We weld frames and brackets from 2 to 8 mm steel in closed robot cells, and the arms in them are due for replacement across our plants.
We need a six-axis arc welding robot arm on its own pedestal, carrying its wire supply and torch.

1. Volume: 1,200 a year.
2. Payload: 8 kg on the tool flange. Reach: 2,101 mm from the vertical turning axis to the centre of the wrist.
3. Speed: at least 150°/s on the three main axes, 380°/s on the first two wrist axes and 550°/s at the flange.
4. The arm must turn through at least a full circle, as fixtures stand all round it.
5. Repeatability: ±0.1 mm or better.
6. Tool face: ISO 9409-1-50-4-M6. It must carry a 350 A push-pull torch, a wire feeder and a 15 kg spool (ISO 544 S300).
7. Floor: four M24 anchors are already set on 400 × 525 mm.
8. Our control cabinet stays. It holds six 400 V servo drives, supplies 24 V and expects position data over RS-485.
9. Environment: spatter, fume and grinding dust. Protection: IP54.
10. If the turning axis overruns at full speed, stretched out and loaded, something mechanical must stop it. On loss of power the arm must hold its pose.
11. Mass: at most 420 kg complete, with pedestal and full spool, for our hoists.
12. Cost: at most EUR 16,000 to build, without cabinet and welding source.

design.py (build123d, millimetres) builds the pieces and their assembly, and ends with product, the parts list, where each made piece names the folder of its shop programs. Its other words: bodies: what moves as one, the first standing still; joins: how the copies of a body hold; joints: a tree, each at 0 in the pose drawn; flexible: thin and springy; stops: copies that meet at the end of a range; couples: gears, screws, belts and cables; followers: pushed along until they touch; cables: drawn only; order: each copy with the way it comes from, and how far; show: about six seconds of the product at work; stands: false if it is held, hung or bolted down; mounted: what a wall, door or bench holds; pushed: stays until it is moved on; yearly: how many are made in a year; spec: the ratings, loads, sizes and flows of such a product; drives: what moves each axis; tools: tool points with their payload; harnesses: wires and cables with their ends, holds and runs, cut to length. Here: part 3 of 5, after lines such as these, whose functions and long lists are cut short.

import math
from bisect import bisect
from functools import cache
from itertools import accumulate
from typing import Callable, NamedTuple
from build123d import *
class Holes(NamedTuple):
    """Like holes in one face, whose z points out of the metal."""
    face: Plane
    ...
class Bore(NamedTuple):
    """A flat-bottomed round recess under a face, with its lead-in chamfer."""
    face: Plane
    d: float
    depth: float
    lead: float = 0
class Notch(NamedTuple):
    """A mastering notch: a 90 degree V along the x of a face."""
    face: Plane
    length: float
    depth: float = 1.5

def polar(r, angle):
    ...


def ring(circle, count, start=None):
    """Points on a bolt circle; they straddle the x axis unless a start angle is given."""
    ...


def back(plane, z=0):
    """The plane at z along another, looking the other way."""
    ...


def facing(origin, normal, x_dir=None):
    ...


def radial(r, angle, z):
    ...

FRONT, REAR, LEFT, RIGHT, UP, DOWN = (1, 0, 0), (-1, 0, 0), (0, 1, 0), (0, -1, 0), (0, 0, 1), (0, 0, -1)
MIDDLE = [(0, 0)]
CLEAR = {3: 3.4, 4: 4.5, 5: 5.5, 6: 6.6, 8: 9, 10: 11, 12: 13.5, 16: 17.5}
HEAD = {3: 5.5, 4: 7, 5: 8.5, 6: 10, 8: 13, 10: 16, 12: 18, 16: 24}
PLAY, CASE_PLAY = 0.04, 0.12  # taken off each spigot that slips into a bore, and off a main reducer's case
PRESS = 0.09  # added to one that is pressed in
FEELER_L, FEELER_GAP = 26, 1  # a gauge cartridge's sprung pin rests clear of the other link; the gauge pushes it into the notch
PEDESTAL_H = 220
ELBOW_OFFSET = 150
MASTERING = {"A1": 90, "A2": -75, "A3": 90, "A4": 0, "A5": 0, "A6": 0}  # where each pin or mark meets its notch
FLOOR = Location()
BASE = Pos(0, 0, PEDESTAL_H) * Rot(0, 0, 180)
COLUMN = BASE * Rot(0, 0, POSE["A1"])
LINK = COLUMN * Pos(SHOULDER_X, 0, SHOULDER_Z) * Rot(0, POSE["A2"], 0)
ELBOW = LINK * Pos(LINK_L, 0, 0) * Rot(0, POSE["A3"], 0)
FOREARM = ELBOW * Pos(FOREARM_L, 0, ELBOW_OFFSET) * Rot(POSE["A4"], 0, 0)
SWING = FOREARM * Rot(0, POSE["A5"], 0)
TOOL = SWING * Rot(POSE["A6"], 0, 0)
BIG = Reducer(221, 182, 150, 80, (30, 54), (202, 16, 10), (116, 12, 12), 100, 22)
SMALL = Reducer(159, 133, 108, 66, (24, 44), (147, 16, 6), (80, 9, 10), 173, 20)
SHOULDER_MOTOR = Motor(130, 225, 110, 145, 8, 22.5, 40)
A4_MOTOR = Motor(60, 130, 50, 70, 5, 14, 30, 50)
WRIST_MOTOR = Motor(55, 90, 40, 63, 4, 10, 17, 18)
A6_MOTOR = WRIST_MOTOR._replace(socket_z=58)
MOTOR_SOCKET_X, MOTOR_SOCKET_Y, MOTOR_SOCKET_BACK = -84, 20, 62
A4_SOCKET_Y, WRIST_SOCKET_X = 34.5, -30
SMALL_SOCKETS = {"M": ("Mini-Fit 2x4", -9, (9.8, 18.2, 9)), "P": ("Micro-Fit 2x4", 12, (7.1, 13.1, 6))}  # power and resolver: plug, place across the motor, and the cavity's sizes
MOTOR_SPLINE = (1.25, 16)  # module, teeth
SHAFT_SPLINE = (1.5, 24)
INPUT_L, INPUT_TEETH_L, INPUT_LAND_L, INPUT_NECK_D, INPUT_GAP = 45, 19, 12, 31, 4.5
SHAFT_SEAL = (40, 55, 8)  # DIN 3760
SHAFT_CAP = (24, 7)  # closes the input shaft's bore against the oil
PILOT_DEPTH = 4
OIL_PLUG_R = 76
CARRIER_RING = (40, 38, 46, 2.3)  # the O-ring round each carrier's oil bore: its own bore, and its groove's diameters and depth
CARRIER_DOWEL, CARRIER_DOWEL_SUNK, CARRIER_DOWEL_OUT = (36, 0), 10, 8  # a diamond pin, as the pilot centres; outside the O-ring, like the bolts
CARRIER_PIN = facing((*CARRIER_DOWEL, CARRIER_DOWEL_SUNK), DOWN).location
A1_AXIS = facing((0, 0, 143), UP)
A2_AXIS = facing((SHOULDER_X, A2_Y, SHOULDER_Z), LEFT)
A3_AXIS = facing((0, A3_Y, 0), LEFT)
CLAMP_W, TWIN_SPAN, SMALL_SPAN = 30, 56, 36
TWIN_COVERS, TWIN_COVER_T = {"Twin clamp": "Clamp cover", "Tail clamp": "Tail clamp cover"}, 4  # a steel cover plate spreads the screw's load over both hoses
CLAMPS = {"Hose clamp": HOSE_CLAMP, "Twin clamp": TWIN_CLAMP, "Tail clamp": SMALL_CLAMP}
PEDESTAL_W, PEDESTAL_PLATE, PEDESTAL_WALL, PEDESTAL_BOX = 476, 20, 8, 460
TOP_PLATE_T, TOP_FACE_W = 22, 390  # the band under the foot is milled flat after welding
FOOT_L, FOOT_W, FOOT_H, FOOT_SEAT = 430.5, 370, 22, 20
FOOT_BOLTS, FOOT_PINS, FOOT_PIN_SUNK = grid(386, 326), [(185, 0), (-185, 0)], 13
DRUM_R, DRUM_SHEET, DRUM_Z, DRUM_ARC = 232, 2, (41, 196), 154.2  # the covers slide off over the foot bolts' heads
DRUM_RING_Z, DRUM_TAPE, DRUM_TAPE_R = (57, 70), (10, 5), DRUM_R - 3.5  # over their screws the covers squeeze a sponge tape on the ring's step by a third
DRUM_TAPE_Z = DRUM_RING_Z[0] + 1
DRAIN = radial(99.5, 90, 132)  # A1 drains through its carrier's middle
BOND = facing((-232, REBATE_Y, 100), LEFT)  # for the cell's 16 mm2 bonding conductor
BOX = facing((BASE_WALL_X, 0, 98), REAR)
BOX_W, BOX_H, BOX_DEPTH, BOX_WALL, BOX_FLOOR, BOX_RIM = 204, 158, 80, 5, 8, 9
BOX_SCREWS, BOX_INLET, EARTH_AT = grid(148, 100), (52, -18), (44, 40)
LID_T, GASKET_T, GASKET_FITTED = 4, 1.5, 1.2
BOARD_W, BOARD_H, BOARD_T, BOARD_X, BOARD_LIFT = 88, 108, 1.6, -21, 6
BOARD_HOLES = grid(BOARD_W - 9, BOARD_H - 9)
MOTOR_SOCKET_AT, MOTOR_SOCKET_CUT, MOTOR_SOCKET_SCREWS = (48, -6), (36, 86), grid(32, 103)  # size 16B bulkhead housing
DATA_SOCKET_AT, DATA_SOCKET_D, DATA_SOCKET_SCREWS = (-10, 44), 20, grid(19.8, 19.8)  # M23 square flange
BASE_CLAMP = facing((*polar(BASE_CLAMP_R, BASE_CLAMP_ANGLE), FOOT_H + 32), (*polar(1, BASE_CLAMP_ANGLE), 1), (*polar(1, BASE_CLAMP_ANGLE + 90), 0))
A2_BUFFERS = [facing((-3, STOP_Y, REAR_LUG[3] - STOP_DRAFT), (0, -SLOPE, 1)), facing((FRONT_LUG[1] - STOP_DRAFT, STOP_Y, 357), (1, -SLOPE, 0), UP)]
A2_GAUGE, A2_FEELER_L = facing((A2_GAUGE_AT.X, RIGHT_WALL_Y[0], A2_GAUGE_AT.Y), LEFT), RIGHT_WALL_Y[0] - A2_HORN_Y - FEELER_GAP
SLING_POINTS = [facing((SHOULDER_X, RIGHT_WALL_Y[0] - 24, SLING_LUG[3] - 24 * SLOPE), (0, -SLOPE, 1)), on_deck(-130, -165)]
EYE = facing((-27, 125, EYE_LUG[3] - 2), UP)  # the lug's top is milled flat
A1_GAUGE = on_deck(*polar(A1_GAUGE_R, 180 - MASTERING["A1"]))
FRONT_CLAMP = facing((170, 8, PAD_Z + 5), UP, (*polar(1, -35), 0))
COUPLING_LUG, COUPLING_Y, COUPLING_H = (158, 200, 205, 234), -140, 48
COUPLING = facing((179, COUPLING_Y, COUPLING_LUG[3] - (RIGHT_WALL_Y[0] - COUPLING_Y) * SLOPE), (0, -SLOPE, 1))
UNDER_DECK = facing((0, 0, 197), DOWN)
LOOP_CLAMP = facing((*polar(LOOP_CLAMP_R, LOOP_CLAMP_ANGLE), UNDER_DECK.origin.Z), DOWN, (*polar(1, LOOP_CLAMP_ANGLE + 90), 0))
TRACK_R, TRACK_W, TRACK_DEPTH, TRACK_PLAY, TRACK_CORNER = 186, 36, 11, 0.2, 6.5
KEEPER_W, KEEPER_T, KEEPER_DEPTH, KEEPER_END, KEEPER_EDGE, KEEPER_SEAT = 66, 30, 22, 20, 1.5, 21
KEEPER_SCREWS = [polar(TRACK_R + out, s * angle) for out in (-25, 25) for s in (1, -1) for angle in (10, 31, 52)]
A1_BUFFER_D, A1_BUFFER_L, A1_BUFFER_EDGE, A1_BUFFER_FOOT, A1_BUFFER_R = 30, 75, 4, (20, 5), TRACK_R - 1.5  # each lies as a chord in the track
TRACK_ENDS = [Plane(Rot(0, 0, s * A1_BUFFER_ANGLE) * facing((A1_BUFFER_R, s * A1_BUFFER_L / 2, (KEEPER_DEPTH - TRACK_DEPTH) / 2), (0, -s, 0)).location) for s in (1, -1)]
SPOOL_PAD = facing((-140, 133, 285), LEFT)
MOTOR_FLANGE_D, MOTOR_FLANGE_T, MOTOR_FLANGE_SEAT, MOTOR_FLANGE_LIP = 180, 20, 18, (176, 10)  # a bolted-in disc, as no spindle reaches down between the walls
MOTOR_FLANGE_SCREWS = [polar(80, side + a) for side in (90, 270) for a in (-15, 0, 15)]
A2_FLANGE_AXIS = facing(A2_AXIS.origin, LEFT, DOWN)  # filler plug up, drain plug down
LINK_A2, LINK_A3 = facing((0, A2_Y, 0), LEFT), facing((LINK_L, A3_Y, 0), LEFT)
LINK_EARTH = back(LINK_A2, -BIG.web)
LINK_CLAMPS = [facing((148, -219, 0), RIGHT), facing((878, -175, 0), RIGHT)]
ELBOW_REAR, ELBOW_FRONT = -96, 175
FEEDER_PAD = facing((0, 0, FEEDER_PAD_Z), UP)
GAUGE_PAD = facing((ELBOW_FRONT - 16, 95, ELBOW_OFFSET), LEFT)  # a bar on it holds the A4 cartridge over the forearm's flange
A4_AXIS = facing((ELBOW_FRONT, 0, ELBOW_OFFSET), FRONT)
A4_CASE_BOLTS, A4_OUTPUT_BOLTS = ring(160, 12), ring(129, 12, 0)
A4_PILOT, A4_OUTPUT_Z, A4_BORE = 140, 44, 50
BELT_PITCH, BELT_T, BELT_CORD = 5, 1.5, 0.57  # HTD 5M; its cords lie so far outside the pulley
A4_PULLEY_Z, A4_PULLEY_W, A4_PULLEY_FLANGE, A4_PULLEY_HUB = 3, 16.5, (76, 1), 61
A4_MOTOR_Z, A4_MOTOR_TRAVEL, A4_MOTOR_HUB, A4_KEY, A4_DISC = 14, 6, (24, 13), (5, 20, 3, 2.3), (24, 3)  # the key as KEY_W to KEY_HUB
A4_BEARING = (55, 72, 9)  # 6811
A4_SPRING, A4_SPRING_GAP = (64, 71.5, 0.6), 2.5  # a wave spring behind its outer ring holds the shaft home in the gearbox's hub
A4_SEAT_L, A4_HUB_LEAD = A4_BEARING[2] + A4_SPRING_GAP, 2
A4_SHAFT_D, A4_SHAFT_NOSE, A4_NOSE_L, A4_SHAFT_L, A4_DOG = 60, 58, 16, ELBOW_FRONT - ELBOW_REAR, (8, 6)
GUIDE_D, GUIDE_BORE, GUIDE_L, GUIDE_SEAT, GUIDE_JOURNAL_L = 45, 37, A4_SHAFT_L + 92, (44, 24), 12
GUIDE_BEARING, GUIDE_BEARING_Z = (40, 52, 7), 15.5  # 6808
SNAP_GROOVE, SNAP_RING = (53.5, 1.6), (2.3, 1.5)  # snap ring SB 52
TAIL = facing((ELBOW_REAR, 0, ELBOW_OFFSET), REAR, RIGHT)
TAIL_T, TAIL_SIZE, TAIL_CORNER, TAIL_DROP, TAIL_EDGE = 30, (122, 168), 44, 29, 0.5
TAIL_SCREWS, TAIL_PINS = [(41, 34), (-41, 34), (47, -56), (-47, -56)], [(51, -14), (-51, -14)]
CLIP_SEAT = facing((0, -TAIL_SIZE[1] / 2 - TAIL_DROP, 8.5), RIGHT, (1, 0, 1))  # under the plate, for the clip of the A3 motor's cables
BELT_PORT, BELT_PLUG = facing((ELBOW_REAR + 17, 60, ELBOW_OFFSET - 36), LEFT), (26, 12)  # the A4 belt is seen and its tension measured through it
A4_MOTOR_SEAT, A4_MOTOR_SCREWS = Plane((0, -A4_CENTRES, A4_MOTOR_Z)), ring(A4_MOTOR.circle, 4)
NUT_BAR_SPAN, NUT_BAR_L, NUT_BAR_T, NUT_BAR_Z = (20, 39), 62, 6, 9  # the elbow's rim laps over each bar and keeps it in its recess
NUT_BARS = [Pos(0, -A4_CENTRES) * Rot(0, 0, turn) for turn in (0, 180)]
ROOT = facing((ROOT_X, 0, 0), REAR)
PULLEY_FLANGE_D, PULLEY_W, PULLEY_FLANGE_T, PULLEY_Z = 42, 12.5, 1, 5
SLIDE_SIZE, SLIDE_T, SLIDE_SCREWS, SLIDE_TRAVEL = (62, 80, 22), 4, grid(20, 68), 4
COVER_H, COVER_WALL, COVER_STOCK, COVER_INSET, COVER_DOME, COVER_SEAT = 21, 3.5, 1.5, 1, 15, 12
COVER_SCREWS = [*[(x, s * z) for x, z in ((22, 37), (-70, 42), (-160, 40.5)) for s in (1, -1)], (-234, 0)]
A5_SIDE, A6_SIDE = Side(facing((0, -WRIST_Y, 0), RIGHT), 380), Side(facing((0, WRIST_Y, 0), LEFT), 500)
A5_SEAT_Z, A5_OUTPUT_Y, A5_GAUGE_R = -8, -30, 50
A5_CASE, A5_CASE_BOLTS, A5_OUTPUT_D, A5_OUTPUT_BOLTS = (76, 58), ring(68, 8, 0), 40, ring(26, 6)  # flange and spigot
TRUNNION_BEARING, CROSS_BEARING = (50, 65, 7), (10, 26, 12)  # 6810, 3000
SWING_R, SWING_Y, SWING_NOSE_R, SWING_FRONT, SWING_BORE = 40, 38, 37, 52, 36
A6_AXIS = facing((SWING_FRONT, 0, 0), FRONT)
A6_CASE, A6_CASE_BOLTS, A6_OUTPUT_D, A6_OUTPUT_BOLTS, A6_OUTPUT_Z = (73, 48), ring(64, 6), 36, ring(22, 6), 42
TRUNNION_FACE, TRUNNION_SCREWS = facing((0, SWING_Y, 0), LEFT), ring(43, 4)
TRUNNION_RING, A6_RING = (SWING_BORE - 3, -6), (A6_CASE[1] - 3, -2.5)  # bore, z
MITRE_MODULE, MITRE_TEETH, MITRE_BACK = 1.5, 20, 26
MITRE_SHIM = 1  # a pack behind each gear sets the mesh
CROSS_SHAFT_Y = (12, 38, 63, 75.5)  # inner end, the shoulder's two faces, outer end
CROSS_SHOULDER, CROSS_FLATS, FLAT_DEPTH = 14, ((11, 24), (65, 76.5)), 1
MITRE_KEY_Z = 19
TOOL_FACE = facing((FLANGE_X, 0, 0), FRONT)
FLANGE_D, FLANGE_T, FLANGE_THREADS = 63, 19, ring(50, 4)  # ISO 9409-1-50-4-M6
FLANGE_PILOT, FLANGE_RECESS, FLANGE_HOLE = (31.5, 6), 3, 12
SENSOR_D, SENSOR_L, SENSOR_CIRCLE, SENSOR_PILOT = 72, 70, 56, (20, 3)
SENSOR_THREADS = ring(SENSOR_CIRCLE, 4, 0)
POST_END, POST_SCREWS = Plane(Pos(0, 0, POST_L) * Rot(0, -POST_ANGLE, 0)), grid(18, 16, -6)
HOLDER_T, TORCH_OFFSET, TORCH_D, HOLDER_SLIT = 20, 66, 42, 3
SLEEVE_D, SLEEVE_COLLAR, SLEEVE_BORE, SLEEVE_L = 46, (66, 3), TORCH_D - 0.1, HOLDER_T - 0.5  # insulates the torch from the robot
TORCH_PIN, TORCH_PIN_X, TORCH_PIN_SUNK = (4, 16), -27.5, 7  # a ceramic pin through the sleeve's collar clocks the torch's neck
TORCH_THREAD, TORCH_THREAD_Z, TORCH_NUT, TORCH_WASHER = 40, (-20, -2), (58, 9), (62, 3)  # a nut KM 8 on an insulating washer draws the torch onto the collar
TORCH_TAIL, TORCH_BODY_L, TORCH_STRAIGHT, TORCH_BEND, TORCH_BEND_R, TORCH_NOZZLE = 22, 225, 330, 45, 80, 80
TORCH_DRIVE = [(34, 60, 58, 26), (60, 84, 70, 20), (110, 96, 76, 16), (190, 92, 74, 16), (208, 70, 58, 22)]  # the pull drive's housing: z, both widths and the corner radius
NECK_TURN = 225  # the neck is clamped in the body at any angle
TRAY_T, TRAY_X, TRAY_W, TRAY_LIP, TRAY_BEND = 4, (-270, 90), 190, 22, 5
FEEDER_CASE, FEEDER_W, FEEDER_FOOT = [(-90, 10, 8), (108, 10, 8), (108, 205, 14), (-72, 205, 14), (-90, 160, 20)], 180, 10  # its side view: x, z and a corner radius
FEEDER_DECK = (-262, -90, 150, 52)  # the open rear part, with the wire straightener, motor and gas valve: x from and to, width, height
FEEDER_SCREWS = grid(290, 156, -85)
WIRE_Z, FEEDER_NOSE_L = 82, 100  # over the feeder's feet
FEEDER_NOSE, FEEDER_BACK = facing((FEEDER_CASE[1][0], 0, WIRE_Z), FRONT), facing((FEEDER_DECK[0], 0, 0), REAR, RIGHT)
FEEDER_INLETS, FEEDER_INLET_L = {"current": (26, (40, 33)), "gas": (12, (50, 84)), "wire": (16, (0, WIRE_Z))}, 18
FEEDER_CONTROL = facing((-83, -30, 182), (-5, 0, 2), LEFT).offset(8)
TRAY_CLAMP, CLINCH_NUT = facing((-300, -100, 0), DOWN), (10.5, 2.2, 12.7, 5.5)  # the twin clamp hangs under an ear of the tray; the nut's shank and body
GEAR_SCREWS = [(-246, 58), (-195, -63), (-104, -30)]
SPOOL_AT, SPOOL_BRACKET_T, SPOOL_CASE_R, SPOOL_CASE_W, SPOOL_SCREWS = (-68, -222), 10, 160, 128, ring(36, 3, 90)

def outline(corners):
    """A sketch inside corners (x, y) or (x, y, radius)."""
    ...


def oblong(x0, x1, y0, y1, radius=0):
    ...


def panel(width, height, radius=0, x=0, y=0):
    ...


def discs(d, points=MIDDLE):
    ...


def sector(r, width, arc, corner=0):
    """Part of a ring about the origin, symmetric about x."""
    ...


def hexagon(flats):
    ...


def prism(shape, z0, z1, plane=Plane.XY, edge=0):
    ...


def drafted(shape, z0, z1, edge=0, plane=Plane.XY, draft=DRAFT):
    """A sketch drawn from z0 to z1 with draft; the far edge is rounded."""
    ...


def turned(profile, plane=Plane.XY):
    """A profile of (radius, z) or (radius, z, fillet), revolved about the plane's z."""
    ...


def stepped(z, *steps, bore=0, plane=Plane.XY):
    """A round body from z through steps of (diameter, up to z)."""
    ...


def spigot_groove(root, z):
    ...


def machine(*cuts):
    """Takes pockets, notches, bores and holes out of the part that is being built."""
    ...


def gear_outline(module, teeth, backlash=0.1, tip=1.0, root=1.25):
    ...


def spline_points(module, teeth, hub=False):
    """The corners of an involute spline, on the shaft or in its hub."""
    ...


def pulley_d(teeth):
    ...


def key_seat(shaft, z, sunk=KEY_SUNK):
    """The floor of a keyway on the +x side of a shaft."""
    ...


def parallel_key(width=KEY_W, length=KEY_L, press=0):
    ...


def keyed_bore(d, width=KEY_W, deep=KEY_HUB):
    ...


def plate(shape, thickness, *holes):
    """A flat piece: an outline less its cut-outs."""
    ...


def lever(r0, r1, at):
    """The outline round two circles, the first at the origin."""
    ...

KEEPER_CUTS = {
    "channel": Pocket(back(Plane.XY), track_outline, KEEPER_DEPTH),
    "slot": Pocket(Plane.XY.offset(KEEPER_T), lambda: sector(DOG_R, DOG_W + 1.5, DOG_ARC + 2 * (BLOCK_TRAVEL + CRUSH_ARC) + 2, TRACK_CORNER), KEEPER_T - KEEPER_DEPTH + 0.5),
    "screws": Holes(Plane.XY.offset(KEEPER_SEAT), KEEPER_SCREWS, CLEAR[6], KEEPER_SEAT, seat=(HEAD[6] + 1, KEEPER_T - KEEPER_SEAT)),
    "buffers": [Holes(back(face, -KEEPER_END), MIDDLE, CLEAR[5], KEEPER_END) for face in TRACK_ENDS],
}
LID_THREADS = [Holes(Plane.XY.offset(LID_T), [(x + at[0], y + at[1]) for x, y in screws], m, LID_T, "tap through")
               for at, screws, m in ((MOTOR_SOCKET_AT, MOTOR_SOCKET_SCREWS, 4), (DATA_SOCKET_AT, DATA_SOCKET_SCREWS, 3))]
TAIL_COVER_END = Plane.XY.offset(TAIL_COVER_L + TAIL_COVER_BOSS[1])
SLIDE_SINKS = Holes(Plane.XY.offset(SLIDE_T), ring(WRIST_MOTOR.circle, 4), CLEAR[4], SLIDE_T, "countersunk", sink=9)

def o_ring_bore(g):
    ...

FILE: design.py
def crush_buffer():
    (foot, high), r = A1_BUFFER_FOOT, A1_BUFFER_D / 2
    with BuildPart() as crush:
        add(turned([(0, 0), (foot / 2, 0), (foot / 2, high), (r, high), (r, A1_BUFFER_L, A1_BUFFER_EDGE), (0, A1_BUFFER_L)]))
        machine(Bore(back(Plane.XY), 5, high + 2))
    return crush.part


def snap_ring():
    (outside, _), (wide, thick) = SNAP_GROOVE, SNAP_RING
    return plate(sector((outside - wide) / 2, wide, 340), thick)


def wave_spring():
    """One turn of four waves with a gap, drawn 0.1 into each of its seats."""
    bore, outside, thick = A4_SPRING
    rise = (A4_SPRING_GAP - thick) / 2 + 0.1
    with BuildPart() as spring:
        loft([Plane.XZ.rotated((0, 0, a)) * panel((outside - bore) / 2, thick, 0, (outside + bore) / 4, A4_SPRING_GAP / 2 + rise * math.sin(math.radians(4 * a))) for a in (7.5 * k for k in range(1, 48))])
    return spring.part


def slotted_nut():
    outside, high = TORCH_NUT
    with BuildPart() as nut:
        with BuildSketch():
            Circle(outside / 2)
            Circle(TORCH_THREAD / 2, mode=Mode.SUBTRACT)
            with PolarLocations(outside / 2, 4):
                Rectangle(5, 6, mode=Mode.SUBTRACT)
        extrude(amount=high)
    return nut.part


def v_ring():
    """Stretched round the drum's top edge; z = 0 is the face that its lip presses on."""
    r = DRUM_R + DRUM_SHEET - 0.2
    return turned([(r, -8), (r + 5, -8), (r + 5, -4), (r + 2.2, -3.4), (r + 6.5, -0.6), (r + 6, 0.2), (r, -2.6)])


def lip_seal(shaft, outside, wide):
    r, big = shaft / 2, outside / 2 + 0.1  # its rubber rim is oversize
    return turned([(big, 0), (big, wide), (r + 1, wide), (r + 1, 3.5), (r - 0.2, 2), (r + 1, 0.8), (r + 2.4, 0.8), (r + 2.4, wide - 2), (big - 1.6, wide - 2), (big - 1.6, 0)])


def shaft_cap():
    d, wide = SHAFT_CAP
    r = d / 2 + 0.1  # a steel cup whose 0.6 rubber coat is oversize; drawn as one body
    return turned([(0, 0), (r, 0), (r, wide - 0.6), (r - 0.6, wide), (r - 1.5, wide), (r - 1.5, 1.5), (0, 1.5)])


def bearing_ring(size, inner):
    bore, outside, wide = size
    race, groove = bore + 0.36 * (outside - bore), bore + 0.6 * (outside - bore)
    with BuildPart() as part:
        if inner:
            add(stepped(0, (race, wide / 4), (groove, 3 * wide / 4), (race, wide), bore=bore))
        else:
            extrude(discs(outside), wide)
            add(stepped(0, (race + 0.1, wide / 4 - 0.03), (groove + 0.06, 3 * wide / 4 + 0.03), (race + 0.1, wide)), mode=Mode.SUBTRACT)
    return part.part


@cache
def reducer_case(g):
    low, high = g.flange_z
    spigot, (circle, count, m) = g.spigot_d - CASE_PLAY, g.case_bolts
    with BuildPart() as case:
        add(stepped(8.5, (spigot, low), (g.flange_d, high), (spigot, high + 6), (o_ring_bore(g), high + 10), (spigot, g.length - 2)))
        add(stepped(0, (g.carrier_d + 0.06, 24.05), (g.carrier_d - 15.8, g.length - 20.05), (g.carrier_d + 0.06, g.length)), mode=Mode.SUBTRACT)
        machine(Holes(Plane.XY.offset(high), ring(circle, count), CLEAR[m], high - low))
    return case.part


@cache
def reducer_carrier(g):
    circle, count, m = g.carrier_bolts
    with BuildPart() as carrier:
        add(stepped(0, (g.carrier_d - PLAY, 24), (g.carrier_d - 16, g.length - 20), (g.carrier_d - PLAY, g.length - 1)))
        add(stepped(0, (30, 28), (54.1, 31.95), (60.2, 40.05), (54.1, g.length)), mode=Mode.SUBTRACT)
        machine(Holes(back(Plane.XY), ring(circle, count), m, 22), Holes(back(Plane.XY), [CARRIER_DOWEL], 8, 9.9))
    return carrier.part


@cache
def reducer_input(g):
    top = g.motor_z - 22
    with BuildPart() as sleeve:
        add(stepped(29, (54, 32), (60, 40), (54, top)))
        add(prism(gear_outline(*SHAFT_SPLINE, 0, 1.2, 1.1), g.motor_z - INPUT_GAP - INPUT_L, top), mode=Mode.SUBTRACT)
    return sleeve.part


def rotor_steps(m, gap=0):
    """Front journal, magnets, brake disc, rear journal and resolver, as diameter and end."""
    return [(d + 2 * gap, z * m.length + way * gap) for d, z, way in ((m.shaft * 1.3, 0.12, -1), (m.frame * 0.5, 0.6, 1), (m.shaft, 0.68, -1), (m.frame * 0.65, 0.72, 1),
                                                                    (m.shaft, 0.86, -1), (m.frame * 0.28, 0.94, 1))]


def motor_flange_t(m):
    return max(m.frame // 10, 6)


def socket_mouth(m, across):
    """The A4 motor's sockets look along its top toward the rear; a wrist motor's look out of its side."""
    return facing((across, A4_SOCKET_Y, m.socket_z), UP, LEFT) if m is A4_MOTOR else facing((WRIST_SOCKET_X, across, m.socket_z), REAR, UP)


@cache
def motor_case(m):
    """Stator, brake and resolver in their housing, with the two sockets."""
    t, cap, in_wrist = motor_flange_t(m), 0.86 * m.length, m in (WRIST_MOTOR, A6_MOTOR)
    across = m.circle + 4 if in_wrist else m.circle - HEAD[m.screw] - 2
    with BuildPart() as case:
        with BuildSketch():
            Rectangle(m.frame, m.frame)
            Circle(m.circle / 2 + 1.25 * m.screw, mode=Mode.INTERSECT)
        extrude(amount=t)
        for shrink, z0, z1 in ((4, t, cap), (1, 0.2 * m.length, 0.58 * m.length), (1, 0.62 * m.length, cap - 2)):
            with BuildSketch(Plane.XY.offset(z0)):
                Rectangle(m.frame - shrink, m.frame - shrink)
                Rectangle(across - shrink, across - shrink, 45, mode=Mode.INTERSECT)
            extrude(amount=z1 - z0)
        add(turned([(0, cap), (0.45 * m.frame, cap), (0.44 * m.frame, m.length, m.frame / 20), (0, m.length)]))
        extrude(discs(m.pilot - PLAY), -3)
        if m.frame > 100:
            mouth = m.length - MOTOR_SOCKET_BACK
            add(prism(oblong(MOTOR_SOCKET_X - 15, -54, -36, 36, 10), mouth + 10, mouth + 38, edge=3))
            add([prism(discs(d, [(MOTOR_SOCKET_X, y)]), mouth, mouth + 10) for d, y in ((23, MOTOR_SOCKET_Y), (17, -MOTOR_SOCKET_Y))])
        else:
            for _, place_across, (wide, long, deep) in SMALL_SOCKETS.values():
                mouth = socket_mouth(m, place_across)
                add(prism(panel(wide + 4, long + 3, 1.5), -deep - 2, 0, mouth))
                add(prism(panel(wide, long), -deep, 0, mouth), mode=Mode.SUBTRACT)
        add(stepped(-3, *rotor_steps(m, 0.04)), mode=Mode.SUBTRACT)
        add(prism(discs(m.screw if in_wrist else CLEAR[m.screw], ring(m.circle, 4)), 0, t + 2 * in_wrist), mode=Mode.SUBTRACT)
    return case.part


A4_KEY_SEAT = key_seat(A4_MOTOR.shaft, -17, A4_KEY[2])


@cache
def motor_rotor(m):
    with BuildPart() as rotor:
        add(stepped(-4, *rotor_steps(m)))
        if m.frame > 100:
            add(prism(outline(spline_points(*MOTOR_SPLINE)), -m.shaft_length, -4))
        elif m is A4_MOTOR:
            add(stepped(-m.shaft_length, (m.shaft - 0.02, -4)))
            add(A4_KEY_SEAT.location * parallel_key(*A4_KEY[:2]), mode=Mode.SUBTRACT)
            machine(Holes(back(Plane.XY, -m.shaft_length), MIDDLE, 5, 13))
        else:
            add(keyed_shaft(m.shaft, -m.shaft_length, -4, -PULLEY_Z - PULLEY_W / 2))
    return rotor.part


def keyed_shaft(d, z0, z1, key_z):
    """A shaft end with its keyway and, square to that, the flat for a set screw."""
    with BuildPart() as shaft:
        add(stepped(z0, (d - 0.02, z1)))
        split(bisect_by=facing((0, d / 2 - FLAT_DEPTH, 0), LEFT), keep=Keep.BOTTOM)
        add(key_seat(d, key_z).location * parallel_key(), mode=Mode.SUBTRACT)
    return shaft.part


def a4_gearbox_case():
    with BuildPart() as case:
        add(stepped(-14, (A4_PILOT - PLAY, 0), (172, 18), (148, 30)))
        add(stepped(-14, (66.1, -6.05), (80.1, 2), (112.1, 17.95), (130.1, 26.05), (112.1, 30)), mode=Mode.SUBTRACT)
        extrude(discs(CLEAR[5], A4_CASE_BOLTS), 18, mode=Mode.SUBTRACT)
    return case.part


def a4_gearbox_output():
    with BuildPart() as output:
        add(stepped(2.05, (112, 18), (130, 26), (112, 31), (A4_PILOT - PLAY, A4_OUTPUT_Z), bore=A4_BORE))
        extrude(discs(66.2), 25, mode=Mode.SUBTRACT)
        machine(Holes(Plane.XY.offset(A4_OUTPUT_Z), A4_OUTPUT_BOLTS, 5, 10))
    return output.part


def a4_gearbox_input():
    """The hub's mouth and its two keys have lead-ins for the shaft."""
    floor, half = ELBOW_REAR - A4_BEARING[2] + A4_SHAFT_L - ELBOW_FRONT, (A4_DOG[0] - 0.06) / 2
    tip = floor - A4_DOG[1] + 0.5
    side = [(half, floor), (half, tip + 1), (half - 1, tip)]
    key = outline(side + [(-y, z) for y, z in side[::-1]])
    with BuildPart() as hub:
        add(stepped(-22, (66, -6), (80, 2), (66, 24), bore=A4_BORE))
        machine(Bore(back(Plane.XY, -22), A4_SHAFT_NOSE, floor + 22, A4_HUB_LEAD))
        add([prism(key, x - 2.5, x + 2.5, Plane.YZ) for x in (28, -28)])
    return hub.part


def a5_gearbox_case():
    with BuildPart() as case:
        add(stepped(-6, (A5_CASE[1] - PLAY, 0), (A5_CASE[0], 7), (44, 12)))
        add(stepped(-6, (A5_OUTPUT_D + 0.06, -4.05), (52.1, 3.05), (30.1, 10.05), (14.1, 12)), mode=Mode.SUBTRACT)
        extrude(discs(CLEAR[4], A5_CASE_BOLTS), 7, mode=Mode.SUBTRACT)
    return case.part


A5_OUTPUT_Z = A5_SIDE.face.origin.Y - A5_SEAT_Z - A5_OUTPUT_Y


def a5_gearbox_output():
    with BuildPart() as output:
        add(stepped(A5_OUTPUT_Z, (A5_OUTPUT_D - PLAY, -4), (52, 3)))
        machine(Holes(back(Plane.XY, A5_OUTPUT_Z), A5_OUTPUT_BOLTS, 5, 11))
    return output.part


def a5_gearbox_input():
    seat = PULLEY_Z - A5_SEAT_Z
    with BuildPart() as shaft:
        add([stepped(3.1, (30, 10), (14, seat)), keyed_shaft(WRIST_MOTOR.shaft, seat, seat + PULLEY_W, seat + PULLEY_W / 2)])
    return shaft.part


def a6_gearbox_case():
    with BuildPart() as case:
        add(stepped(-24, (32, -5), (A6_CASE[1] - PLAY, 0), (A6_CASE[0], 7), (55, 38)))
        add(stepped(-24, (14.1, 3.95), (32.1, 16), (46.1, 34.05), (A6_OUTPUT_D + 0.06, 38)), mode=Mode.SUBTRACT)
        extrude(discs(CLEAR[4], A6_CASE_BOLTS), 7, mode=Mode.SUBTRACT)
        add(spigot_groove(*A6_RING), mode=Mode.SUBTRACT)
        machine(Notch(radial(27.5, MASTERING["A6"], 34), 10, 0.8))
    return case.part


def a6_gearbox_output():
    with BuildPart() as output:
        add(stepped(16.05, (46, 34), (A6_OUTPUT_D - PLAY, A6_OUTPUT_Z)))
        machine(Holes(Plane.XY.offset(A6_OUTPUT_Z), A6_OUTPUT_BOLTS, 4, 8))
    return output.part


def a6_gearbox_input():
    with BuildPart() as shaft:
        add([stepped(MITRE_BACK - SWING_FRONT, (14, 4), (32, 16)), keyed_shaft(CROSS_BEARING[0], CROSS_SHAFT_Y[0] - SWING_FRONT, MITRE_BACK - SWING_FRONT, MITRE_KEY_Z - SWING_FRONT)])
    return shaft.part


MITRE_SCREW_Z = 21


def mitre_gear():
    """A straight mitre gear; the apex of its cones is the origin."""
    r, lean = MITRE_MODULE * MITRE_TEETH / 2, math.sqrt(0.5)
    flank = [(a * MITRE_MODULE * lean, w * MITRE_MODULE) for a, w in ((-1.25, 0.94), (0, 0.73), (1, 0.29))]
    tooth = [(r * (r + a) / (r - a), s * math.degrees(w / (r + a))) for s in (-1, 1) for a, w in flank[::-s]]
    with BuildPart() as gear:
        loft([Plane.XY.offset(z) * outline([polar(far * z / r, a + k * 360 / MITRE_TEETH) for k in range(MITRE_TEETH) for far, a in tooth]) for z in (9, 17)], ruled=True)
        add(turned([(0, 12), (9.5, 12), (12.5, 9), (2 * r - 9, 9), (2 * r - 17, 17), (0, 17)]), mode=Mode.INTERSECT)
        add(stepped(17, (20, MITRE_BACK - MITRE_SHIM)))
        extrude(keyed_bore(CROSS_BEARING[0]), MITRE_BACK, dir=UP, mode=Mode.SUBTRACT)
        machine(Holes(facing((0, 10, MITRE_SCREW_Z), LEFT), MIDDLE, 4, 6))
    return gear.part


def toothed_belt(teeth, motor_teeth, motor_at, width):
    """The belt's back; its teeth lie in the pulleys' grooves"""
    outer, inner = (lever(pulley_d(teeth) / 2 + t, pulley_d(motor_teeth) / 2 + t, motor_at) for t in (BELT_T, 0.02))
    return prism(outer - inner, -width / 2, width / 2)


def buffer(d, height, m, stud):
    return turned([(0, -stud), (m / 2, -stud), (m / 2, 0), (d / 2, 0), (d / 2, height, 4), (0, height)])


def ring_buffer(d, height):
    """Polyurethane cast round a steel sleeve, which its screw clamps; it is struck on its rim from either side. Drawn as one body"""
    return turned([(6.25, 0), (11, 0), (11, 1), (d / 2, 1, 4), (d / 2, height - 1, 4), (11, height - 1), (11, height), (6.25, height)])


def gauge_cartridge(feeler):
    with BuildPart() as gauge:
        add(turned([(0, -feeler), (2, 2.5 - feeler), (2, -8), (4, -8), (4, 0), (7, 0), (7, 16, 2), (0, 16)]))
        extrude(hexagon(17), 6)
    return gauge.part


def lifting_eye():
    with BuildPart() as eye:
        add(turned([(0, -20), (6, -20), (6, 0), (15, 0), (15, 6), (8, 12), (0, 12)]))
        with Locations(Plane.XZ * Pos(0, 29)):
            Torus(21, 6)
    return eye.part


def clamp_half(c):
    with BuildPart() as clamp:
        extrude(panel(CLAMP_W, c.length, 5), c.height / 2)
        add([prism(discs(d, [(y, c.height / 2)]), -CLAMP_W, CLAMP_W, Plane.YZ) for y, d in c.bores], mode=Mode.SUBTRACT)
        machine(Holes(back(Plane.XY, c.height - c.seat), c.holes, CLEAR[c.screw[0]], c.seat, seat=(HEAD[c.screw[0]] + 1, c.height - c.seat)))
    return clamp.part


def clamp_cover(c):
    return plate(panel(CLAMP_W, c.length - 4, 3), TWIN_COVER_T, discs(8.6))


def lock_washer(m):
    """Its teeth bite through to bare metal under an earth lug."""
    return plate(outline([polar(r * m / 6, 30 * k + a) for k in range(12) for r, a in ((4.3, 0), (5.5, 2), (5.5, 20), (4.3, 22))]), 1.6, discs(m + 0.4))


def tube_bush():
    """Keeps the wires off the edges of the guide tube and of the forearm's web."""
    seat = (GUIDE_BORE + PRESS) / 2
    return turned([(seat - 2.5, 0, 1), (seat, 0), (seat, 9), (seat - 0.5, 10), (seat - 2.5, 10, 1)])


def standoff():
    with BuildPart() as post:
        extrude(hexagon(5.5), BOARD_LIFT)
        extrude(discs(3), -6)
        machine(Bore(Plane.XY.offset(BOARD_LIFT), 3, 5.2))
    return post.part


def motor_socket():
    with BuildPart() as socket:
        add(plate(panel(45, 115, 5), 4, discs(CLEAR[4], MOTOR_SOCKET_SCREWS)))
        add([prism(panel(43, 93, 5), 4, 26), prism(panel(34, 84, 3), -LID_T - 2, 0)])
        add(prism(panel(35, 85, 3), 12, 26), mode=Mode.SUBTRACT)
    return socket.part


def motor_plug():
    """The hood, with a locking lever round each end."""
    with BuildPart() as plug:
        add([prism(panel(35.04, 85.04, 3), -12, 0), drafted(panel(43, 93, 5), 0, 52, 3, draft=2)])
        add([prism(hexagon(30), 52, 58, Plane((0, 18, 0))), stepped(58, (28, 72), plane=Plane((0, 18, 0)))])
        for s in (1, -1):
            add([prism(Pos(s * 26, 18) * lever(8, 4, (s * 26, -22)), x, x + 2, Plane.YZ) for x in (-24.5, 22.5)])
            add([prism(discs(7, [(s * 26, 18)]), -26, 26, Plane.YZ), prism(discs(6, [(s * 52, -4)]), -23, 23, Plane.YZ)])
    return plug.part


def data_socket():
    with BuildPart() as socket:
        add(plate(panel(26, 26, 3), 2.5, discs(3.2, DATA_SOCKET_SCREWS)))
        add(stepped(-LID_T - 2, (DATA_SOCKET_D, 3), (22, 20)))
        machine(Bore(Plane.XY.offset(20), 18, 12))
    return socket.part


def wire_feeder():
    """The case over the four rolls, with a door on each side and the torch's socket, and the deck behind it; both stand on two rails."""
    rear, front, wide, high = FEEDER_DECK
    with BuildPart() as feeder:
        add(prism(outline(FEEDER_CASE), -FEEDER_W / 2, FEEDER_W / 2, Plane.XZ, 7))
        add(prism(oblong(rear, front + 10, -wide / 2, wide / 2, 8), FEEDER_FOOT, high, edge=3))
        add([prism(oblong(rear + 15, TRAY_X[1] - 12, y - 7.5, y + 7.5, 6), 0, FEEDER_FOOT + 6) for _, y in FEEDER_SCREWS[1:3]])
        add(prism(oblong(front + 34, FEEDER_NOSE.origin.X - 20, 44, 180, 12), -FEEDER_W / 2 - 4, FEEDER_W / 2 + 4, Plane.XZ, 2))
        add(prism(panel(40, 12, 4, 16, 164), -FEEDER_W / 2 - 8, FEEDER_W / 2 + 8, Plane.XZ))
        add([stepped(0, (58, 22), (44, 60), (36, FEEDER_NOSE_L), plane=FEEDER_NOSE), stepped(-14, (24, -5), (17, 0), plane=FEEDER_CONTROL)])
        add(prism(discs(FEEDER_INLETS["current"][0], [FEEDER_INLETS["current"][1]]), 0, FEEDER_INLET_L, FEEDER_BACK))
        extrude(discs(6, FEEDER_SCREWS), 14, mode=Mode.SUBTRACT)
        add(prism(discs(5, GEAR_SCREWS), high - 13, high), mode=Mode.SUBTRACT)
    return feeder.part


def feeder_gear():
    """What stands open on the feeder's deck: the finned motor on its gear head, the wire straightener with its five rolls and two knobs, and the gas valve."""
    rear, front, wide, high = FEEDER_DECK
    (gas_d, (gas_y, gas_z)), wire_d = FEEDER_INLETS["gas"], FEEDER_INLETS["wire"][0]
    fins = [step for z in range(40, 112, 12) for step in ((56, z + 5), (64, z + 12))]
    with BuildPart() as gear:
        add(prism(oblong(rear + 4, front, 5 - wide / 2, wide / 2 - 5, 5), high, high + 5))
        add(prism(oblong(4, 72, high, 156, 10), front - 30, front, Plane.YZ))
        add(stepped(30, *fins, (48, 134), plane=facing((front, 38, 122), REAR)))
        add(prism(oblong(rear + 6, front - 36, high, WIRE_Z + 30, 6), -8, 4, Plane.XZ))
        add([stepped(4, (22, 9), (17, 12), (22, 17), (8, 20), plane=facing((rear + 26 + 22 * k, 0, WIRE_Z + 11 * (-1) ** (k + 1)), RIGHT)) for k in range(5)])
        add([stepped(WIRE_Z + 30, (7, WIRE_Z + 56), (20, WIRE_Z + 72), plane=Plane((rear + 26 + 22 * k, 0, 0))) for k in (1, 3)])
        add(stepped(-8, (wire_d + 6, 6), (wire_d, FEEDER_INLET_L), plane=facing((rear, 0, WIRE_Z), REAR)))
        add([prism(panel(44, 28, 4, rear + 28, -gas_y), high, gas_z + 14), stepped(gas_z + 14, (26, gas_z + 48), (10, gas_z + 54), plane=Plane((rear + 28, -gas_y, 0)))])
        add(stepped(-8, (gas_d, FEEDER_INLET_L), plane=facing((rear, -gas_y, gas_z), REAR)))
        add(stepped(rear - front, (8, -48), plane=facing((rear, -gas_y, gas_z), REAR)))
        machine(Holes(Plane.XY.offset(high + 5), GEAR_SCREWS, CLEAR[5], 5))
    return gear.part


def collision_sensor():
    r = SENSOR_D / 2
    with BuildPart() as sensor:
        add(turned([(0, -4), ((FLANGE_PILOT[0] - PLAY) / 2, -4), ((FLANGE_PILOT[0] - PLAY) / 2, 0), (r, 0, 2), (r, 44), (r - 3, 46), (r - 1, 50), (r - 3, 54), (r - 3, SENSOR_L), (0, SENSOR_L)]))
        machine(Holes(Plane.XY.offset(8), FLANGE_THREADS, CLEAR[6], 8, seat=(11, SENSOR_L)), Holes(Plane.XY.offset(SENSOR_L), SENSOR_THREADS, 5, 13), Holes(back(Plane.XY), [(25, 0)], 6.02, 6),
                Bore(Plane.XY.offset(SENSOR_L), SENSOR_PILOT[0], SENSOR_PILOT[1] + 1, 0.5))
    return sensor.part


NOZZLE = Pos(-TORCH_BEND_R, 0, TORCH_STRAIGHT) * Rot(0, -TORCH_BEND, 0) * Pos(TORCH_BEND_R, 0, 0)


def torch_body():
    """The shank, and the pull drive with its motor, the lid over its rolls and the knob that sets their pressure."""
    thread, seat, (start, stop), end = TORCH_THREAD / 2, TORCH_D / 2 - 0.02, TORCH_THREAD_Z, TORCH_BODY_L
    with BuildPart() as body:
        loft([Plane.XY.offset(z) * panel(*sizes) for z, *sizes in TORCH_DRIVE], ruled=True)
        add(turned([(0, -TORCH_TAIL), (16, -TORCH_TAIL), (thread, start), (thread, stop), (seat, stop), (seat, HOLDER_T), (32, HOLDER_T, 1), (32, 30, 2), (24, 30), (24, end, 3), (10, end), (10, end - 20), (0, end - 20)]))
        add(turned([(0, 0), (24, 0), (24, 56, 5), (0, 56)], facing((0, 0, 160), RIGHT)))
        add(prism(panel(56, 74, 10), 0, 42, facing((0, 0, 150), LEFT), 2))
        add(stepped(0, (12, 42), (24, 58), plane=facing((0, 0, 82), LEFT)))
        add(stepped(end - 20, (20, end)), mode=Mode.SUBTRACT)
        machine(Bore(facing((TORCH_PIN_X, 0, HOLDER_T), DOWN), TORCH_PIN[0], TORCH_PIN_SUNK, 0.3))
    return body.part


def torch_neck():
    turn, cone = Rot(0, 0, NECK_TURN), TORCH_NOZZLE - 25
    with BuildPart() as neck:
        add(stepped(TORCH_BODY_L - 20, (20, TORCH_STRAIGHT)))
        revolve(Plane.XY.offset(TORCH_STRAIGHT) * discs(20), Axis((-TORCH_BEND_R, 0, TORCH_STRAIGHT), RIGHT).located(turn), TORCH_BEND)
        add(turn * NOZZLE * turned([(0, 0), (10, 0), (10, 14), (13, 16), (13, cone), (9, TORCH_NOZZLE), (7.5, TORCH_NOZZLE), (10.5, cone - 2), (4, cone - 2), (2.5, TORCH_NOZZLE), (0.6, TORCH_NOZZLE),
                                    (0.6, TORCH_NOZZLE + 12), (0, TORCH_NOZZLE + 12)]))
    return neck.part


SPOOL_OUTLET, SPOOL_OUTLET_L = Plane((*polar(SPOOL_CASE_R - 4, 188), 34), UP, (*polar(1, 228), 0)), 105


def spool_case():
    r, w = SPOOL_CASE_R, SPOOL_CASE_W
    with BuildPart() as case:
        add([turned([(0, 0), (r, 0, 22), (r, w / 2), (0, w / 2)]), stepped(-10, (40, 70), (24, SPOOL_OUTLET_L), plane=SPOOL_OUTLET)])
        add(turned([(0, 3), (r - 3, 3, 19), (r - 3, w), (0, w)]), mode=Mode.SUBTRACT)
        add(stepped(0, (80, 14), (51.8, w - 3), (16, w + 14)))
        add(stepped(-20, (4, SPOOL_OUTLET_L), plane=SPOOL_OUTLET), mode=Mode.SUBTRACT)
        extrude(discs(8, SPOOL_SCREWS), 14, mode=Mode.SUBTRACT)
    return case.part


def spool_lid():
    r, w = SPOOL_CASE_R, SPOOL_CASE_W
    return turned([(8.2, w), (r, w, 22), (r, w / 2), (r - 3, w / 2), (r - 3, w - 3, 19), (40, w - 3), (40, w - 13.8), (26.2, w - 13.8), (26.2, w - 3), (8.2, w - 3)])


def spool_nut():
    return plate(discs(56), 16, discs(16), discs(16, ring(64, 6)))


COUPLING_OUTLET = Plane((0, 0, 34), z_dir=(-3, -2, 3)).offset(34)


def supply_coupling():
    with BuildPart() as coupling:
        add(stepped(-15, (12, 0), (30, 8), (38, COUPLING_H)))
        extrude(hexagon(32), 8)
        add([stepped(0, (26, 34), plane=facing((0, 0, 24), FRONT)), stepped(-30, (30, 0), plane=COUPLING_OUTLET)])
    return coupling.part


# ---- Where each copy goes, on which body, and at which step of the assembly

PLACES, BODIES, JOINS = {}, {"base": []}, []


def place(name, body, *locations):
    """Adds copies of a piece to a body, and gives their names."""
    known = PLACES.setdefault(name, [])
    copies = [f"{name}-{len(known) + k + 1}" for k in range(len(locations))]
    known += locations
    BODIES.setdefault(body, []).extend(copies)
    return copies


def point(frame, *at):
    return [round(v, 4) for v in (frame * Pos(*at)).position]


def way(frame, *along):
    return [round(v, 7) for v in (frame * Pos(*along)).position - frame.position]


def put(name, body, *locations, travel=60, side=UP, fixed=None):
    """The step that brings copies in along their own z, or from another side; fixed: the copy they are joined to, and how."""
    copies = place(name, body, *locations)
    JOINS.extend([copy, *fixed] for copy in copies if fixed)
    return {"put": copies, "from": way(locations[0], *side), "travel": travel}


def put_unit(frame, parts, travel=80, side=UP):
    return {"put": [place(name, body, frame)[0] for name, body in parts], "from": way(frame, *side), "travel": travel}


def screws(size, body, frame, points, lift=0):
    return put(f"Screw {size}", body, *[frame * Pos(x, y, lift) for x, y in points], travel=int(size.split("x")[1]) + 2)


def sidelong(name, body, frame, points, lift, out, spread=(3, 3)):
    """Steps for fasteners that something overhangs: each comes from the side, then drops in."""
    return [{"put": place(name, body, frame * Pos(x, y, lift)), "path": [way(frame, 0, 0, out), way(frame, spread[0] * x, spread[1] * y, 0)]} for x, y in points]


def group(name, steps, frame, side=UP, travel=100):
    return [{"group": name, "steps": steps}, {"put": [f"@{name}"], "from": way(frame, *side), "travel": travel}]


def set_screw(size, body, frame, shaft, z):
    """A set screw whose tip bears on the flat of a shaft."""
    length = int(size.split("x")[1])
    return put(f"Set screw {size}", body, frame * facing((0, shaft / 2 - FLAT_DEPTH + length, z), LEFT).location, travel=16)


def key_step(body, frame, z, shaft):
    return put("Key 3", body, frame * key_seat(WRIST_MOTOR.shaft, z).location, travel=5, fixed=(shaft, "press"))


def cartridge(body, frame):
    return put("Gauge cartridge", body, frame, travel=FEELER_L + 2)


def reducer_steps(axis, frame, g, housing, driven):
    """A main reducer goes into its housing from the output side, with its O-ring and dowel."""
    circle, count, m = g.case_bolts
    unit = [put_unit(frame, [(f"{axis} reducer case", housing), (f"{axis} reducer carrier", driven), (f"{axis} reducer input", f"{axis} rotor")]),
            {"put": place(f"O-ring {o_ring_bore(g)}", housing, frame * Pos(0, 0, g.flange_z[1] + 8)), "from": way(frame, *UP), "travel": 30},
            put("Diamond pin 8", driven, frame * CARRIER_PIN, travel=20, fixed=(f"{axis} reducer carrier-1", "press"))]
    return [*group(f"{axis} reducer", unit, frame, DOWN, g.motor_z), screws("M10x40" if m == 10 else "M6x35", housing, frame * back(Plane.XY, g.flange_z[0]).location, ring(circle, count))]


def carrier_ring(axis, body):
    return put(f"O-ring {CARRIER_RING[0]}", body, CARRIERS[axis] * Pos(0, 0, -CARRIER_RING[3] / 2), travel=20)


def spigot_ring(frame, bore, z):
    return put(f"O-ring {bore}", "swing", frame * Pos(0, 0, z), side=DOWN, travel=45)


def mitre_steps(body, frame, shaft):
    return [put("Gear shim", body, frame * Pos(0, 0, MITRE_BACK - MITRE_SHIM), side=DOWN, travel=20), key_step(body, frame, MITRE_KEY_Z, shaft),
            put("Mitre gear", body, frame, side=DOWN, travel=20), set_screw("M4x5", body, frame, CROSS_BEARING[0], MITRE_SCREW_Z)]


def carrier_screws(frame, g, body):
    """In the aluminium link, hardened washers spread the heads' load."""
    circle, count, m = g.carrier_bolts
    seat, washer = frame * back(Plane.XY, -g.web).location, {12: 2.5, 10: 2}[m] * (body == "link")
    washers = [put(f"Washer M{m}", body, *[seat * Pos(x, y) for x, y in ring(circle, count)])] if washer else []
    return [*washers, screws("M12x40" if m == 12 else "M10x35", body, seat, ring(circle, count), washer)]


def motor_steps(axis, frame, g, body, casting, motor):
    """Input shaft, lip seal and motor go in from the other side."""
    face = frame * Pos(0, 0, g.motor_z)
    shaft, bolts = face * Pos(0, 0, -INPUT_GAP - INPUT_L), ring(SHOULDER_MOTOR.circle, 4)
    capped = [put("Input shaft", f"{axis} rotor", shaft), put("Shaft cap", f"{axis} rotor", shaft, side=DOWN, travel=10, fixed=(f"Input shaft-{axis[1]}", "press"))]
    return [*group(f"{axis} input shaft", capped, face),
            put("Shaft seal", body, face * Pos(0, 0, -PILOT_DEPTH - SHAFT_SEAL[2] - 2), travel=20, fixed=(casting, "press")),
            put_unit(face, [(motor, body), (f"{motor} rotor", f"{axis} rotor")], 50),
            put("Conical washer M8", body, *[face * Pos(x, y, motor_flange_t(SHOULDER_MOTOR)) for x, y in bolts], travel=SHOULDER_MOTOR.length),
            screws("M8x30" if g is SMALL else "M8x25", body, face, bolts, motor_flange_t(SHOULDER_MOTOR) + 1.4)]


def wrist_motor_at(side):
    """Both motors turn their sockets toward the elbow; the A5 motor's wires pass the end of the A6 motor."""
    return FOREARM * side.face.location * Pos(side.motor_x, 0) * Rot(180, 0, 0)


def wrist_motor_steps(axis, side, name):
    """A wrist motor with its slide and pulley."""
    rotor, motor, seat = f"A{axis} rotor", wrist_motor_at(side), FOREARM * side.face.location * Pos(side.motor_x, 0)
    wheel = motor * Pos(0, 0, -PULLEY_Z - PULLEY_W)
    steps = [put_unit(motor, [(name, "forearm"), (f"{name} rotor", rotor)]), put("Motor slide", "forearm", seat, travel=25),
             put("Countersunk screw M4x10", "forearm", *[seat * Pos(x, y, SLIDE_T) for x, y in SLIDE_SINKS.at], travel=12),
             key_step(rotor, wheel, PULLEY_W / 2, f"{name} rotor-1"), put("Pulley", rotor, wheel, side=DOWN, travel=20), set_screw("M4x10", rotor, wheel, WRIST_MOTOR.shaft, PULLEY_W / 2)]
    return [*group(f"A{axis} motor", steps, seat), put("Conical washer", "forearm", *[seat * Pos(x, y, SLIDE_T) for x, y in SLIDE_SCREWS], travel=20),
            screws("M4x12", "forearm", seat, SLIDE_SCREWS, SLIDE_T + 1)]


def belt_steps(axis, side, driven, shaft, turn=0):
    """The driven pulley, its flange on the other side from the motor's, and the belt."""
    face = FOREARM * side.face.location
    wheel = face * Rot(0, 0, turn) * Pos(0, 0, PULLEY_Z)
    return [key_step(driven, wheel, PULLEY_W / 2, shaft), put("Pulley", driven, wheel, travel=20), set_screw("M4x10", driven, wheel, WRIST_MOTOR.shaft, PULLEY_W / 2),
            {"put": place(f"{axis} belt", "forearm", face * Pos(0, 0, PULLEY_Z + PULLEY_W / 2)), "in_place": "wound"}]  # an endless belt, slipped on with the slide pushed in

def cover_steps(axis, side):
    face, seat = FOREARM * side.face.location, GASKET_FITTED + COVER_SEAT
    return [put("Wrist gasket", "forearm", face, travel=25), put(f"{axis} cover", "forearm", face * Pos(0, 0, GASKET_FITTED), travel=25),
            put("Cover washer", "forearm", *[face * Pos(x, y, seat) for x, y in COVER_SCREWS], travel=10), screws("M4x20", "forearm", face, COVER_SCREWS, seat + 0.5)]


def drum_cover_steps(number, frame):
    ends = [frame * Rot(0, 0, s * DRUM_ARC / 2) * Pos(DRUM_R + DRUM_SHEET / 2, 0, DRUM_TAPE_Z + DRUM_TAPE[0] - 0.5) * Rot(0, 0, 90 - s * 90) for s in (1, -1)]
    seals = [put("Edge seal", "base", at, side=LEFT, travel=10, fixed=(f"Base cover-{number}", "clamp")) for at in ends]
    return group(f"drum cover {number}", [put("Base cover", "base", frame), *seals], frame, FRONT, 240)


def clamp_cap(name, body, frame):
    """The second half of a clamp, which goes on over the harness."""
    return put(name, body, frame * Pos(0, 0, CLAMPS[name].height) * Rot(0, 180, 0), side=DOWN, travel=25)


def close_clamp(name, body, frame):
    c = CLAMPS[name]
    cover = [put(TWIN_COVERS[name], body, frame * Pos(0, 0, c.height), travel=25)] if name in TWIN_COVERS else []
    return [clamp_cap(name, body, frame), *cover, screws("M{}x{}".format(*c.screw), body, frame, c.holes, c.height + TWIN_COVER_T if cover else c.seat)]


J1, J2, J3, J4 = COLUMN * A1_AXIS.location, COLUMN * A2_AXIS.location, ELBOW * A3_AXIS.location, ELBOW * A4_AXIS.location
A2_FLANGE = COLUMN * A2_FLANGE_AXIS.location
J5, J6 = FOREARM * A5_SIDE.face.offset(A5_SEAT_Z).location, SWING * A6_AXIS.location
CARRIERS = {"A1": BASE * A1_AXIS.location, "A2": LINK * LINK_A2.location, "A3": LINK * LINK_A3.location}
BOX_AT, TAIL_AT, TRUNNION_AT, TOOL_AT = BASE * BOX.location, ELBOW * TAIL.location, SWING * TRUNNION_FACE.location, TOOL * TOOL_FACE.location
BOARD_AT = BOX_AT * Pos(BOARD_X, 0, BOX_FLOOR - 0.5 + BOARD_LIFT)
LID_AT = BOX_AT * Pos(0, 0, BOX_DEPTH + GASKET_FITTED + LID_T)
X30, X31 = LID_AT * Pos(*MOTOR_SOCKET_AT), LID_AT * Pos(*DATA_SOCKET_AT)
A4_SHAFT_AT = ELBOW * facing((ELBOW_REAR - A4_BEARING[2], 0, ELBOW_OFFSET), FRONT).location
GUIDE_AT = FOREARM * ROOT.offset(-GUIDE_SEAT[1]).location
A4_MOTOR_AT = TAIL_AT * A4_MOTOR_SEAT.location
A4_MOTOR_PULLEY_AT = A4_MOTOR_AT * Pos(0, 0, -A4_MOTOR_Z - A4_PULLEY_Z) * Rot(180, 0, 0)
TRACK_AT, LOOP_CLAMP_AT, GAUGE_BAR_AT = COLUMN * UNDER_DECK.location, COLUMN * LOOP_CLAMP.location, ELBOW * GAUGE_PAD.location
CROSS_AT = SWING * facing((0, 0, 0), LEFT).location * Rot(0, 0, 180 / MITRE_TEETH)
MITRE_AT = J6 * Pos(0, 0, -SWING_FRONT)
POST_AT = TOOL_AT * Pos(0, 0, SENSOR_L)
HOLDER_AT = POST_AT * POST_END.location
TORCH_AT = HOLDER_AT * Pos(TORCH_OFFSET, 0, SLEEVE_COLLAR[1])
TORCH_SEAT = HOLDER_AT * facing((TORCH_OFFSET, 0, 0), DOWN).location
FEEDER_AT = ELBOW * FEEDER_PAD.location * Pos(0, 0, TRAY_T)
SPOOL = COLUMN * SPOOL_PAD.location * Pos(*SPOOL_AT, SPOOL_BRACKET_T)
TAIL_CLAMP, TAIL_COVER_AT = ELBOW * FEEDER_PAD.location * TRAY_CLAMP.location, TAIL_AT * Pos(0, 0, TAIL_T + GASKET_FITTED)
TAIL_GLAND_AT, CLIP_AT = TAIL_COVER_AT * TAIL_COVER_END.location, TAIL_AT * CLIP_SEAT.location
WALLS = [Rot(0, 0, 90 * k) * Plane.XZ.offset(PEDESTAL_BOX / 2 - PEDESTAL_WALL).location * Pos(-PEDESTAL_BOX / 2, PEDESTAL_PLATE) for k in range(4)]

# Screws in the drives are class 10.9, and those without a spring washer go in with thread locker.
# Motor flanges, screw plugs, the A4 motor plate, the A5 output face, the connector box and the screws through deck and drum go on with anaerobic sealant, which has no join of its own
PEDESTAL_STEPS = [
    put("Floor plate", "base", FLOOR),
    *[put("Pedestal wall", "base", wall, side=LEFT, travel=200, fixed=("Floor plate-1", "weld")) for wall in WALLS],
    put("Top plate", "base", Pos(0, 0, PEDESTAL_H - TOP_PLATE_T)),
    *[put(pin, "base", BASE * Pos(x, y, -FOOT_PIN_SUNK), fixed=("Top plate-1", "press")) for pin, (x, y) in zip(("Dowel 12", "Diamond pin"), FOOT_PINS)],
]
JOINS += [[f"Pedestal wall-{k}", other, "weld"] for k in range(1, 5) for other in ("Top plate-1", f"Pedestal wall-{k % 4 + 1}")]

BASE_STEPS = [
    *group("base and column", [
        put("Base", "base", BASE), put("Hose clamp", "base", BASE * BASE_CLAMP.location),
        put("Oil plug", "base", BASE * DRAIN.location, travel=15), carrier_ring("A1", "base"),
        *group("column", [put("Column", "column", COLUMN), *[put("Motor flange", "column", joint * Pos(0, 0, BIG.motor_z), side=DOWN, fixed=("Column-1", "press")) for joint in (J1, A2_FLANGE)],
                          *[put("Countersunk screw M6x20", "column", *[joint * back(Plane.XY, BIG.motor_z - MOTOR_FLANGE_T).location * Pos(x, y) for x, y in MOTOR_FLANGE_SCREWS], travel=22) for joint in (J1, A2_FLANGE)],
                          *reducer_steps("A1", J1, BIG, "column", "base"), *reducer_steps("A2", J2, BIG, "column", "link"),
                          *group("trailing stop", [put("Stop keeper", "column", TRACK_AT),
                                                   {"put": place("A1 buffer", "column", *[TRACK_AT * face.location for face in TRACK_ENDS]), "from": way(COLUMN, *UP), "travel": 30},
                                                   *[screws("M5x25", "column", TRACK_AT * holes.face.location, MIDDLE) for holes in KEEPER_CUTS["buffers"]],
                                                   put("Stop block", "A1 stop", TRACK_AT * Pos(0, 0, KEEPER_DEPTH - TRACK_PLAY), side=DOWN)], TRACK_AT, travel=30),
                          screws("M6x30", "column", TRACK_AT, KEEPER_SCREWS, KEEPER_SEAT)], BASE),
        *carrier_screws(CARRIERS["A1"], BIG, "base")], BASE),
    *sidelong("Washer M16", "base", BASE, FOOT_BOLTS, FOOT_SEAT, 10), *sidelong("Screw M16x40", "base", BASE, FOOT_BOLTS, FOOT_SEAT + 3, 45),
    put("Connector box", "base", BOX_AT), screws("M6x16", "base", BOX_AT, BOX_SCREWS, BOX_FLOOR - 0.5),
    # The earth screw passes the box's floor into the base's iron.
    put("Lock washer M6", "base", BOX_AT * Pos(*EARTH_AT, BOX_FLOOR - 0.5), travel=80), screws("M6x20", "base", BOX_AT, [EARTH_AT], BOX_FLOOR + 1.1),
    put("Lock washer M8", "base", BASE * BOND.location, travel=20), screws("M8x16", "base", BASE * BOND.location, MIDDLE, 1.6),
    put("Standoff", "base", *[BOARD_AT * Pos(x, y, -BOARD_LIFT) for x, y in BOARD_HOLES], travel=80),
    put("Resolver board", "base", BOARD_AT, travel=80), screws("M3x6", "base", BOARD_AT, BOARD_HOLES, BOARD_T),
]

COLUMN_STEPS = [
    put("Hose clamp", "column", COLUMN * FRONT_CLAMP.location),
    *[put("Oil plug", "column", *[frame * Pos(x, y, BIG.motor_z) for x, y in ring(2 * OIL_PLUG_R, 2, 0)], travel=15) for frame in (J1, A2_FLANGE)],
    *motor_steps("A1", J1, BIG, "column", "Motor flange-1", "Main motor"), *motor_steps("A2", J2, BIG, "column", "Motor flange-2", "A2 motor"),
    *[put("A2 buffer", "column", COLUMN * face.location, travel=18) for face in A2_BUFFERS],
    *[put("Long cartridge", "column", COLUMN * face.location, travel=A2_FEELER_L + 2) for face in (A1_GAUGE, A2_GAUGE)],
    put("Lifting eye", "column", COLUMN * EYE.location, travel=25), *[put("Set screw M12x12", "column", COLUMN * face.location, travel=15) for face in SLING_POINTS],
    put("Supply coupling", "column", COLUMN * COUPLING.location, travel=20),
    *group("link arm", [put("Link arm", "link", LINK), carrier_ring("A2", "link"), carrier_ring("A3", "link")], LINK, RIGHT, 60), *carrier_screws(CARRIERS["A2"], BIG, "link"),
    put("Lock washer M6", "link", LINK * LINK_EARTH.location), screws("M6x12", "link", LINK * LINK_EARTH.location, MIDDLE, 1.6),
    put("Twin clamp", "link", *[LINK * face.location for face in LINK_CLAMPS]),
]

# With the elbow nose down, the A4 shaft is lowered alone into the gearbox's hub, seen and steered through its bore; the plate then slides over its bearing.
# The motor comes last and dips its pulley into the slack belt. It is drawn outward until the span, plucked through the port, sounds 300 Hz: 85 N.
# A new belt goes in the same way, with motor and plate drawn back along the unplugged wrist cables; the shaft stays.
A4_DRIVE_STEPS = [
    *group("A4 shaft", [put("A4 shaft", "A4 shaft", A4_SHAFT_AT),
                        put("A4 pulley", "A4 shaft", A4_SHAFT_AT * Pos(0, 0, A4_BEARING[2] + A4_PULLEY_Z), side=DOWN, fixed=("A4 shaft-1", "press")),
                        put_unit(A4_SHAFT_AT, [("A4 bearing inner", "A4 shaft"), ("A4 bearing outer", "elbow")], 20, DOWN)], TAIL_AT, travel=A4_SHAFT_L),
    {"put": place("A4 belt", "elbow", TAIL_AT * Pos(0, 0, -A4_PULLEY_Z - A4_PULLEY_W / 2)), "in_place": "wound"},  # laid slack round the pulley, on its flange
    *group("A4 plate", [put("A4 motor plate", "elbow", TAIL_AT), put_unit(TAIL_AT * Pos(0, 0, GUIDE_BEARING_Z), [("Guide bearing outer", "elbow"), ("Guide bearing inner", "forearm")], 25, DOWN),
                        put("Snap ring", "elbow", TAIL_AT * Pos(0, 0, GUIDE_BEARING_Z - SNAP_RING[1]), side=DOWN, travel=20, fixed=("A4 motor plate-1", "snap")),
                        put("Wave spring", "elbow", TAIL_AT * Pos(0, 0, A4_BEARING[2]), side=DOWN, travel=15),
                        put("Nut bar", "elbow", *[TAIL_AT * at * Pos(0, 0, NUT_BAR_Z - NUT_BAR_T) for at in NUT_BARS], side=DOWN, travel=15)], TAIL_AT, travel=30),
    screws("M5x45", "elbow", TAIL_AT, TAIL_SCREWS, TAIL_T),
    *group("A4 motor", [put_unit(A4_MOTOR_AT, [("A4 motor", "elbow"), ("A4 motor rotor", "A4 rotor")]),
                        put("Key 5", "A4 rotor", A4_MOTOR_AT * A4_KEY_SEAT.location, travel=5, fixed=("A4 motor rotor-1", "press")), put("A4 motor pulley", "A4 rotor", A4_MOTOR_PULLEY_AT, travel=30),
                        put("Pulley disc", "A4 rotor", A4_MOTOR_PULLEY_AT * Pos(0, 0, A4_PULLEY_W), travel=20), screws("M5x16", "A4 rotor", A4_MOTOR_PULLEY_AT, MIDDLE, A4_PULLEY_W + A4_DISC[1])], TAIL_AT, travel=70),
    screws("M5x16", "elbow", A4_MOTOR_AT, A4_MOTOR_SCREWS, motor_flange_t(A4_MOTOR)), put("Belt plug", "elbow", ELBOW * BELT_PORT.location, travel=15),
]
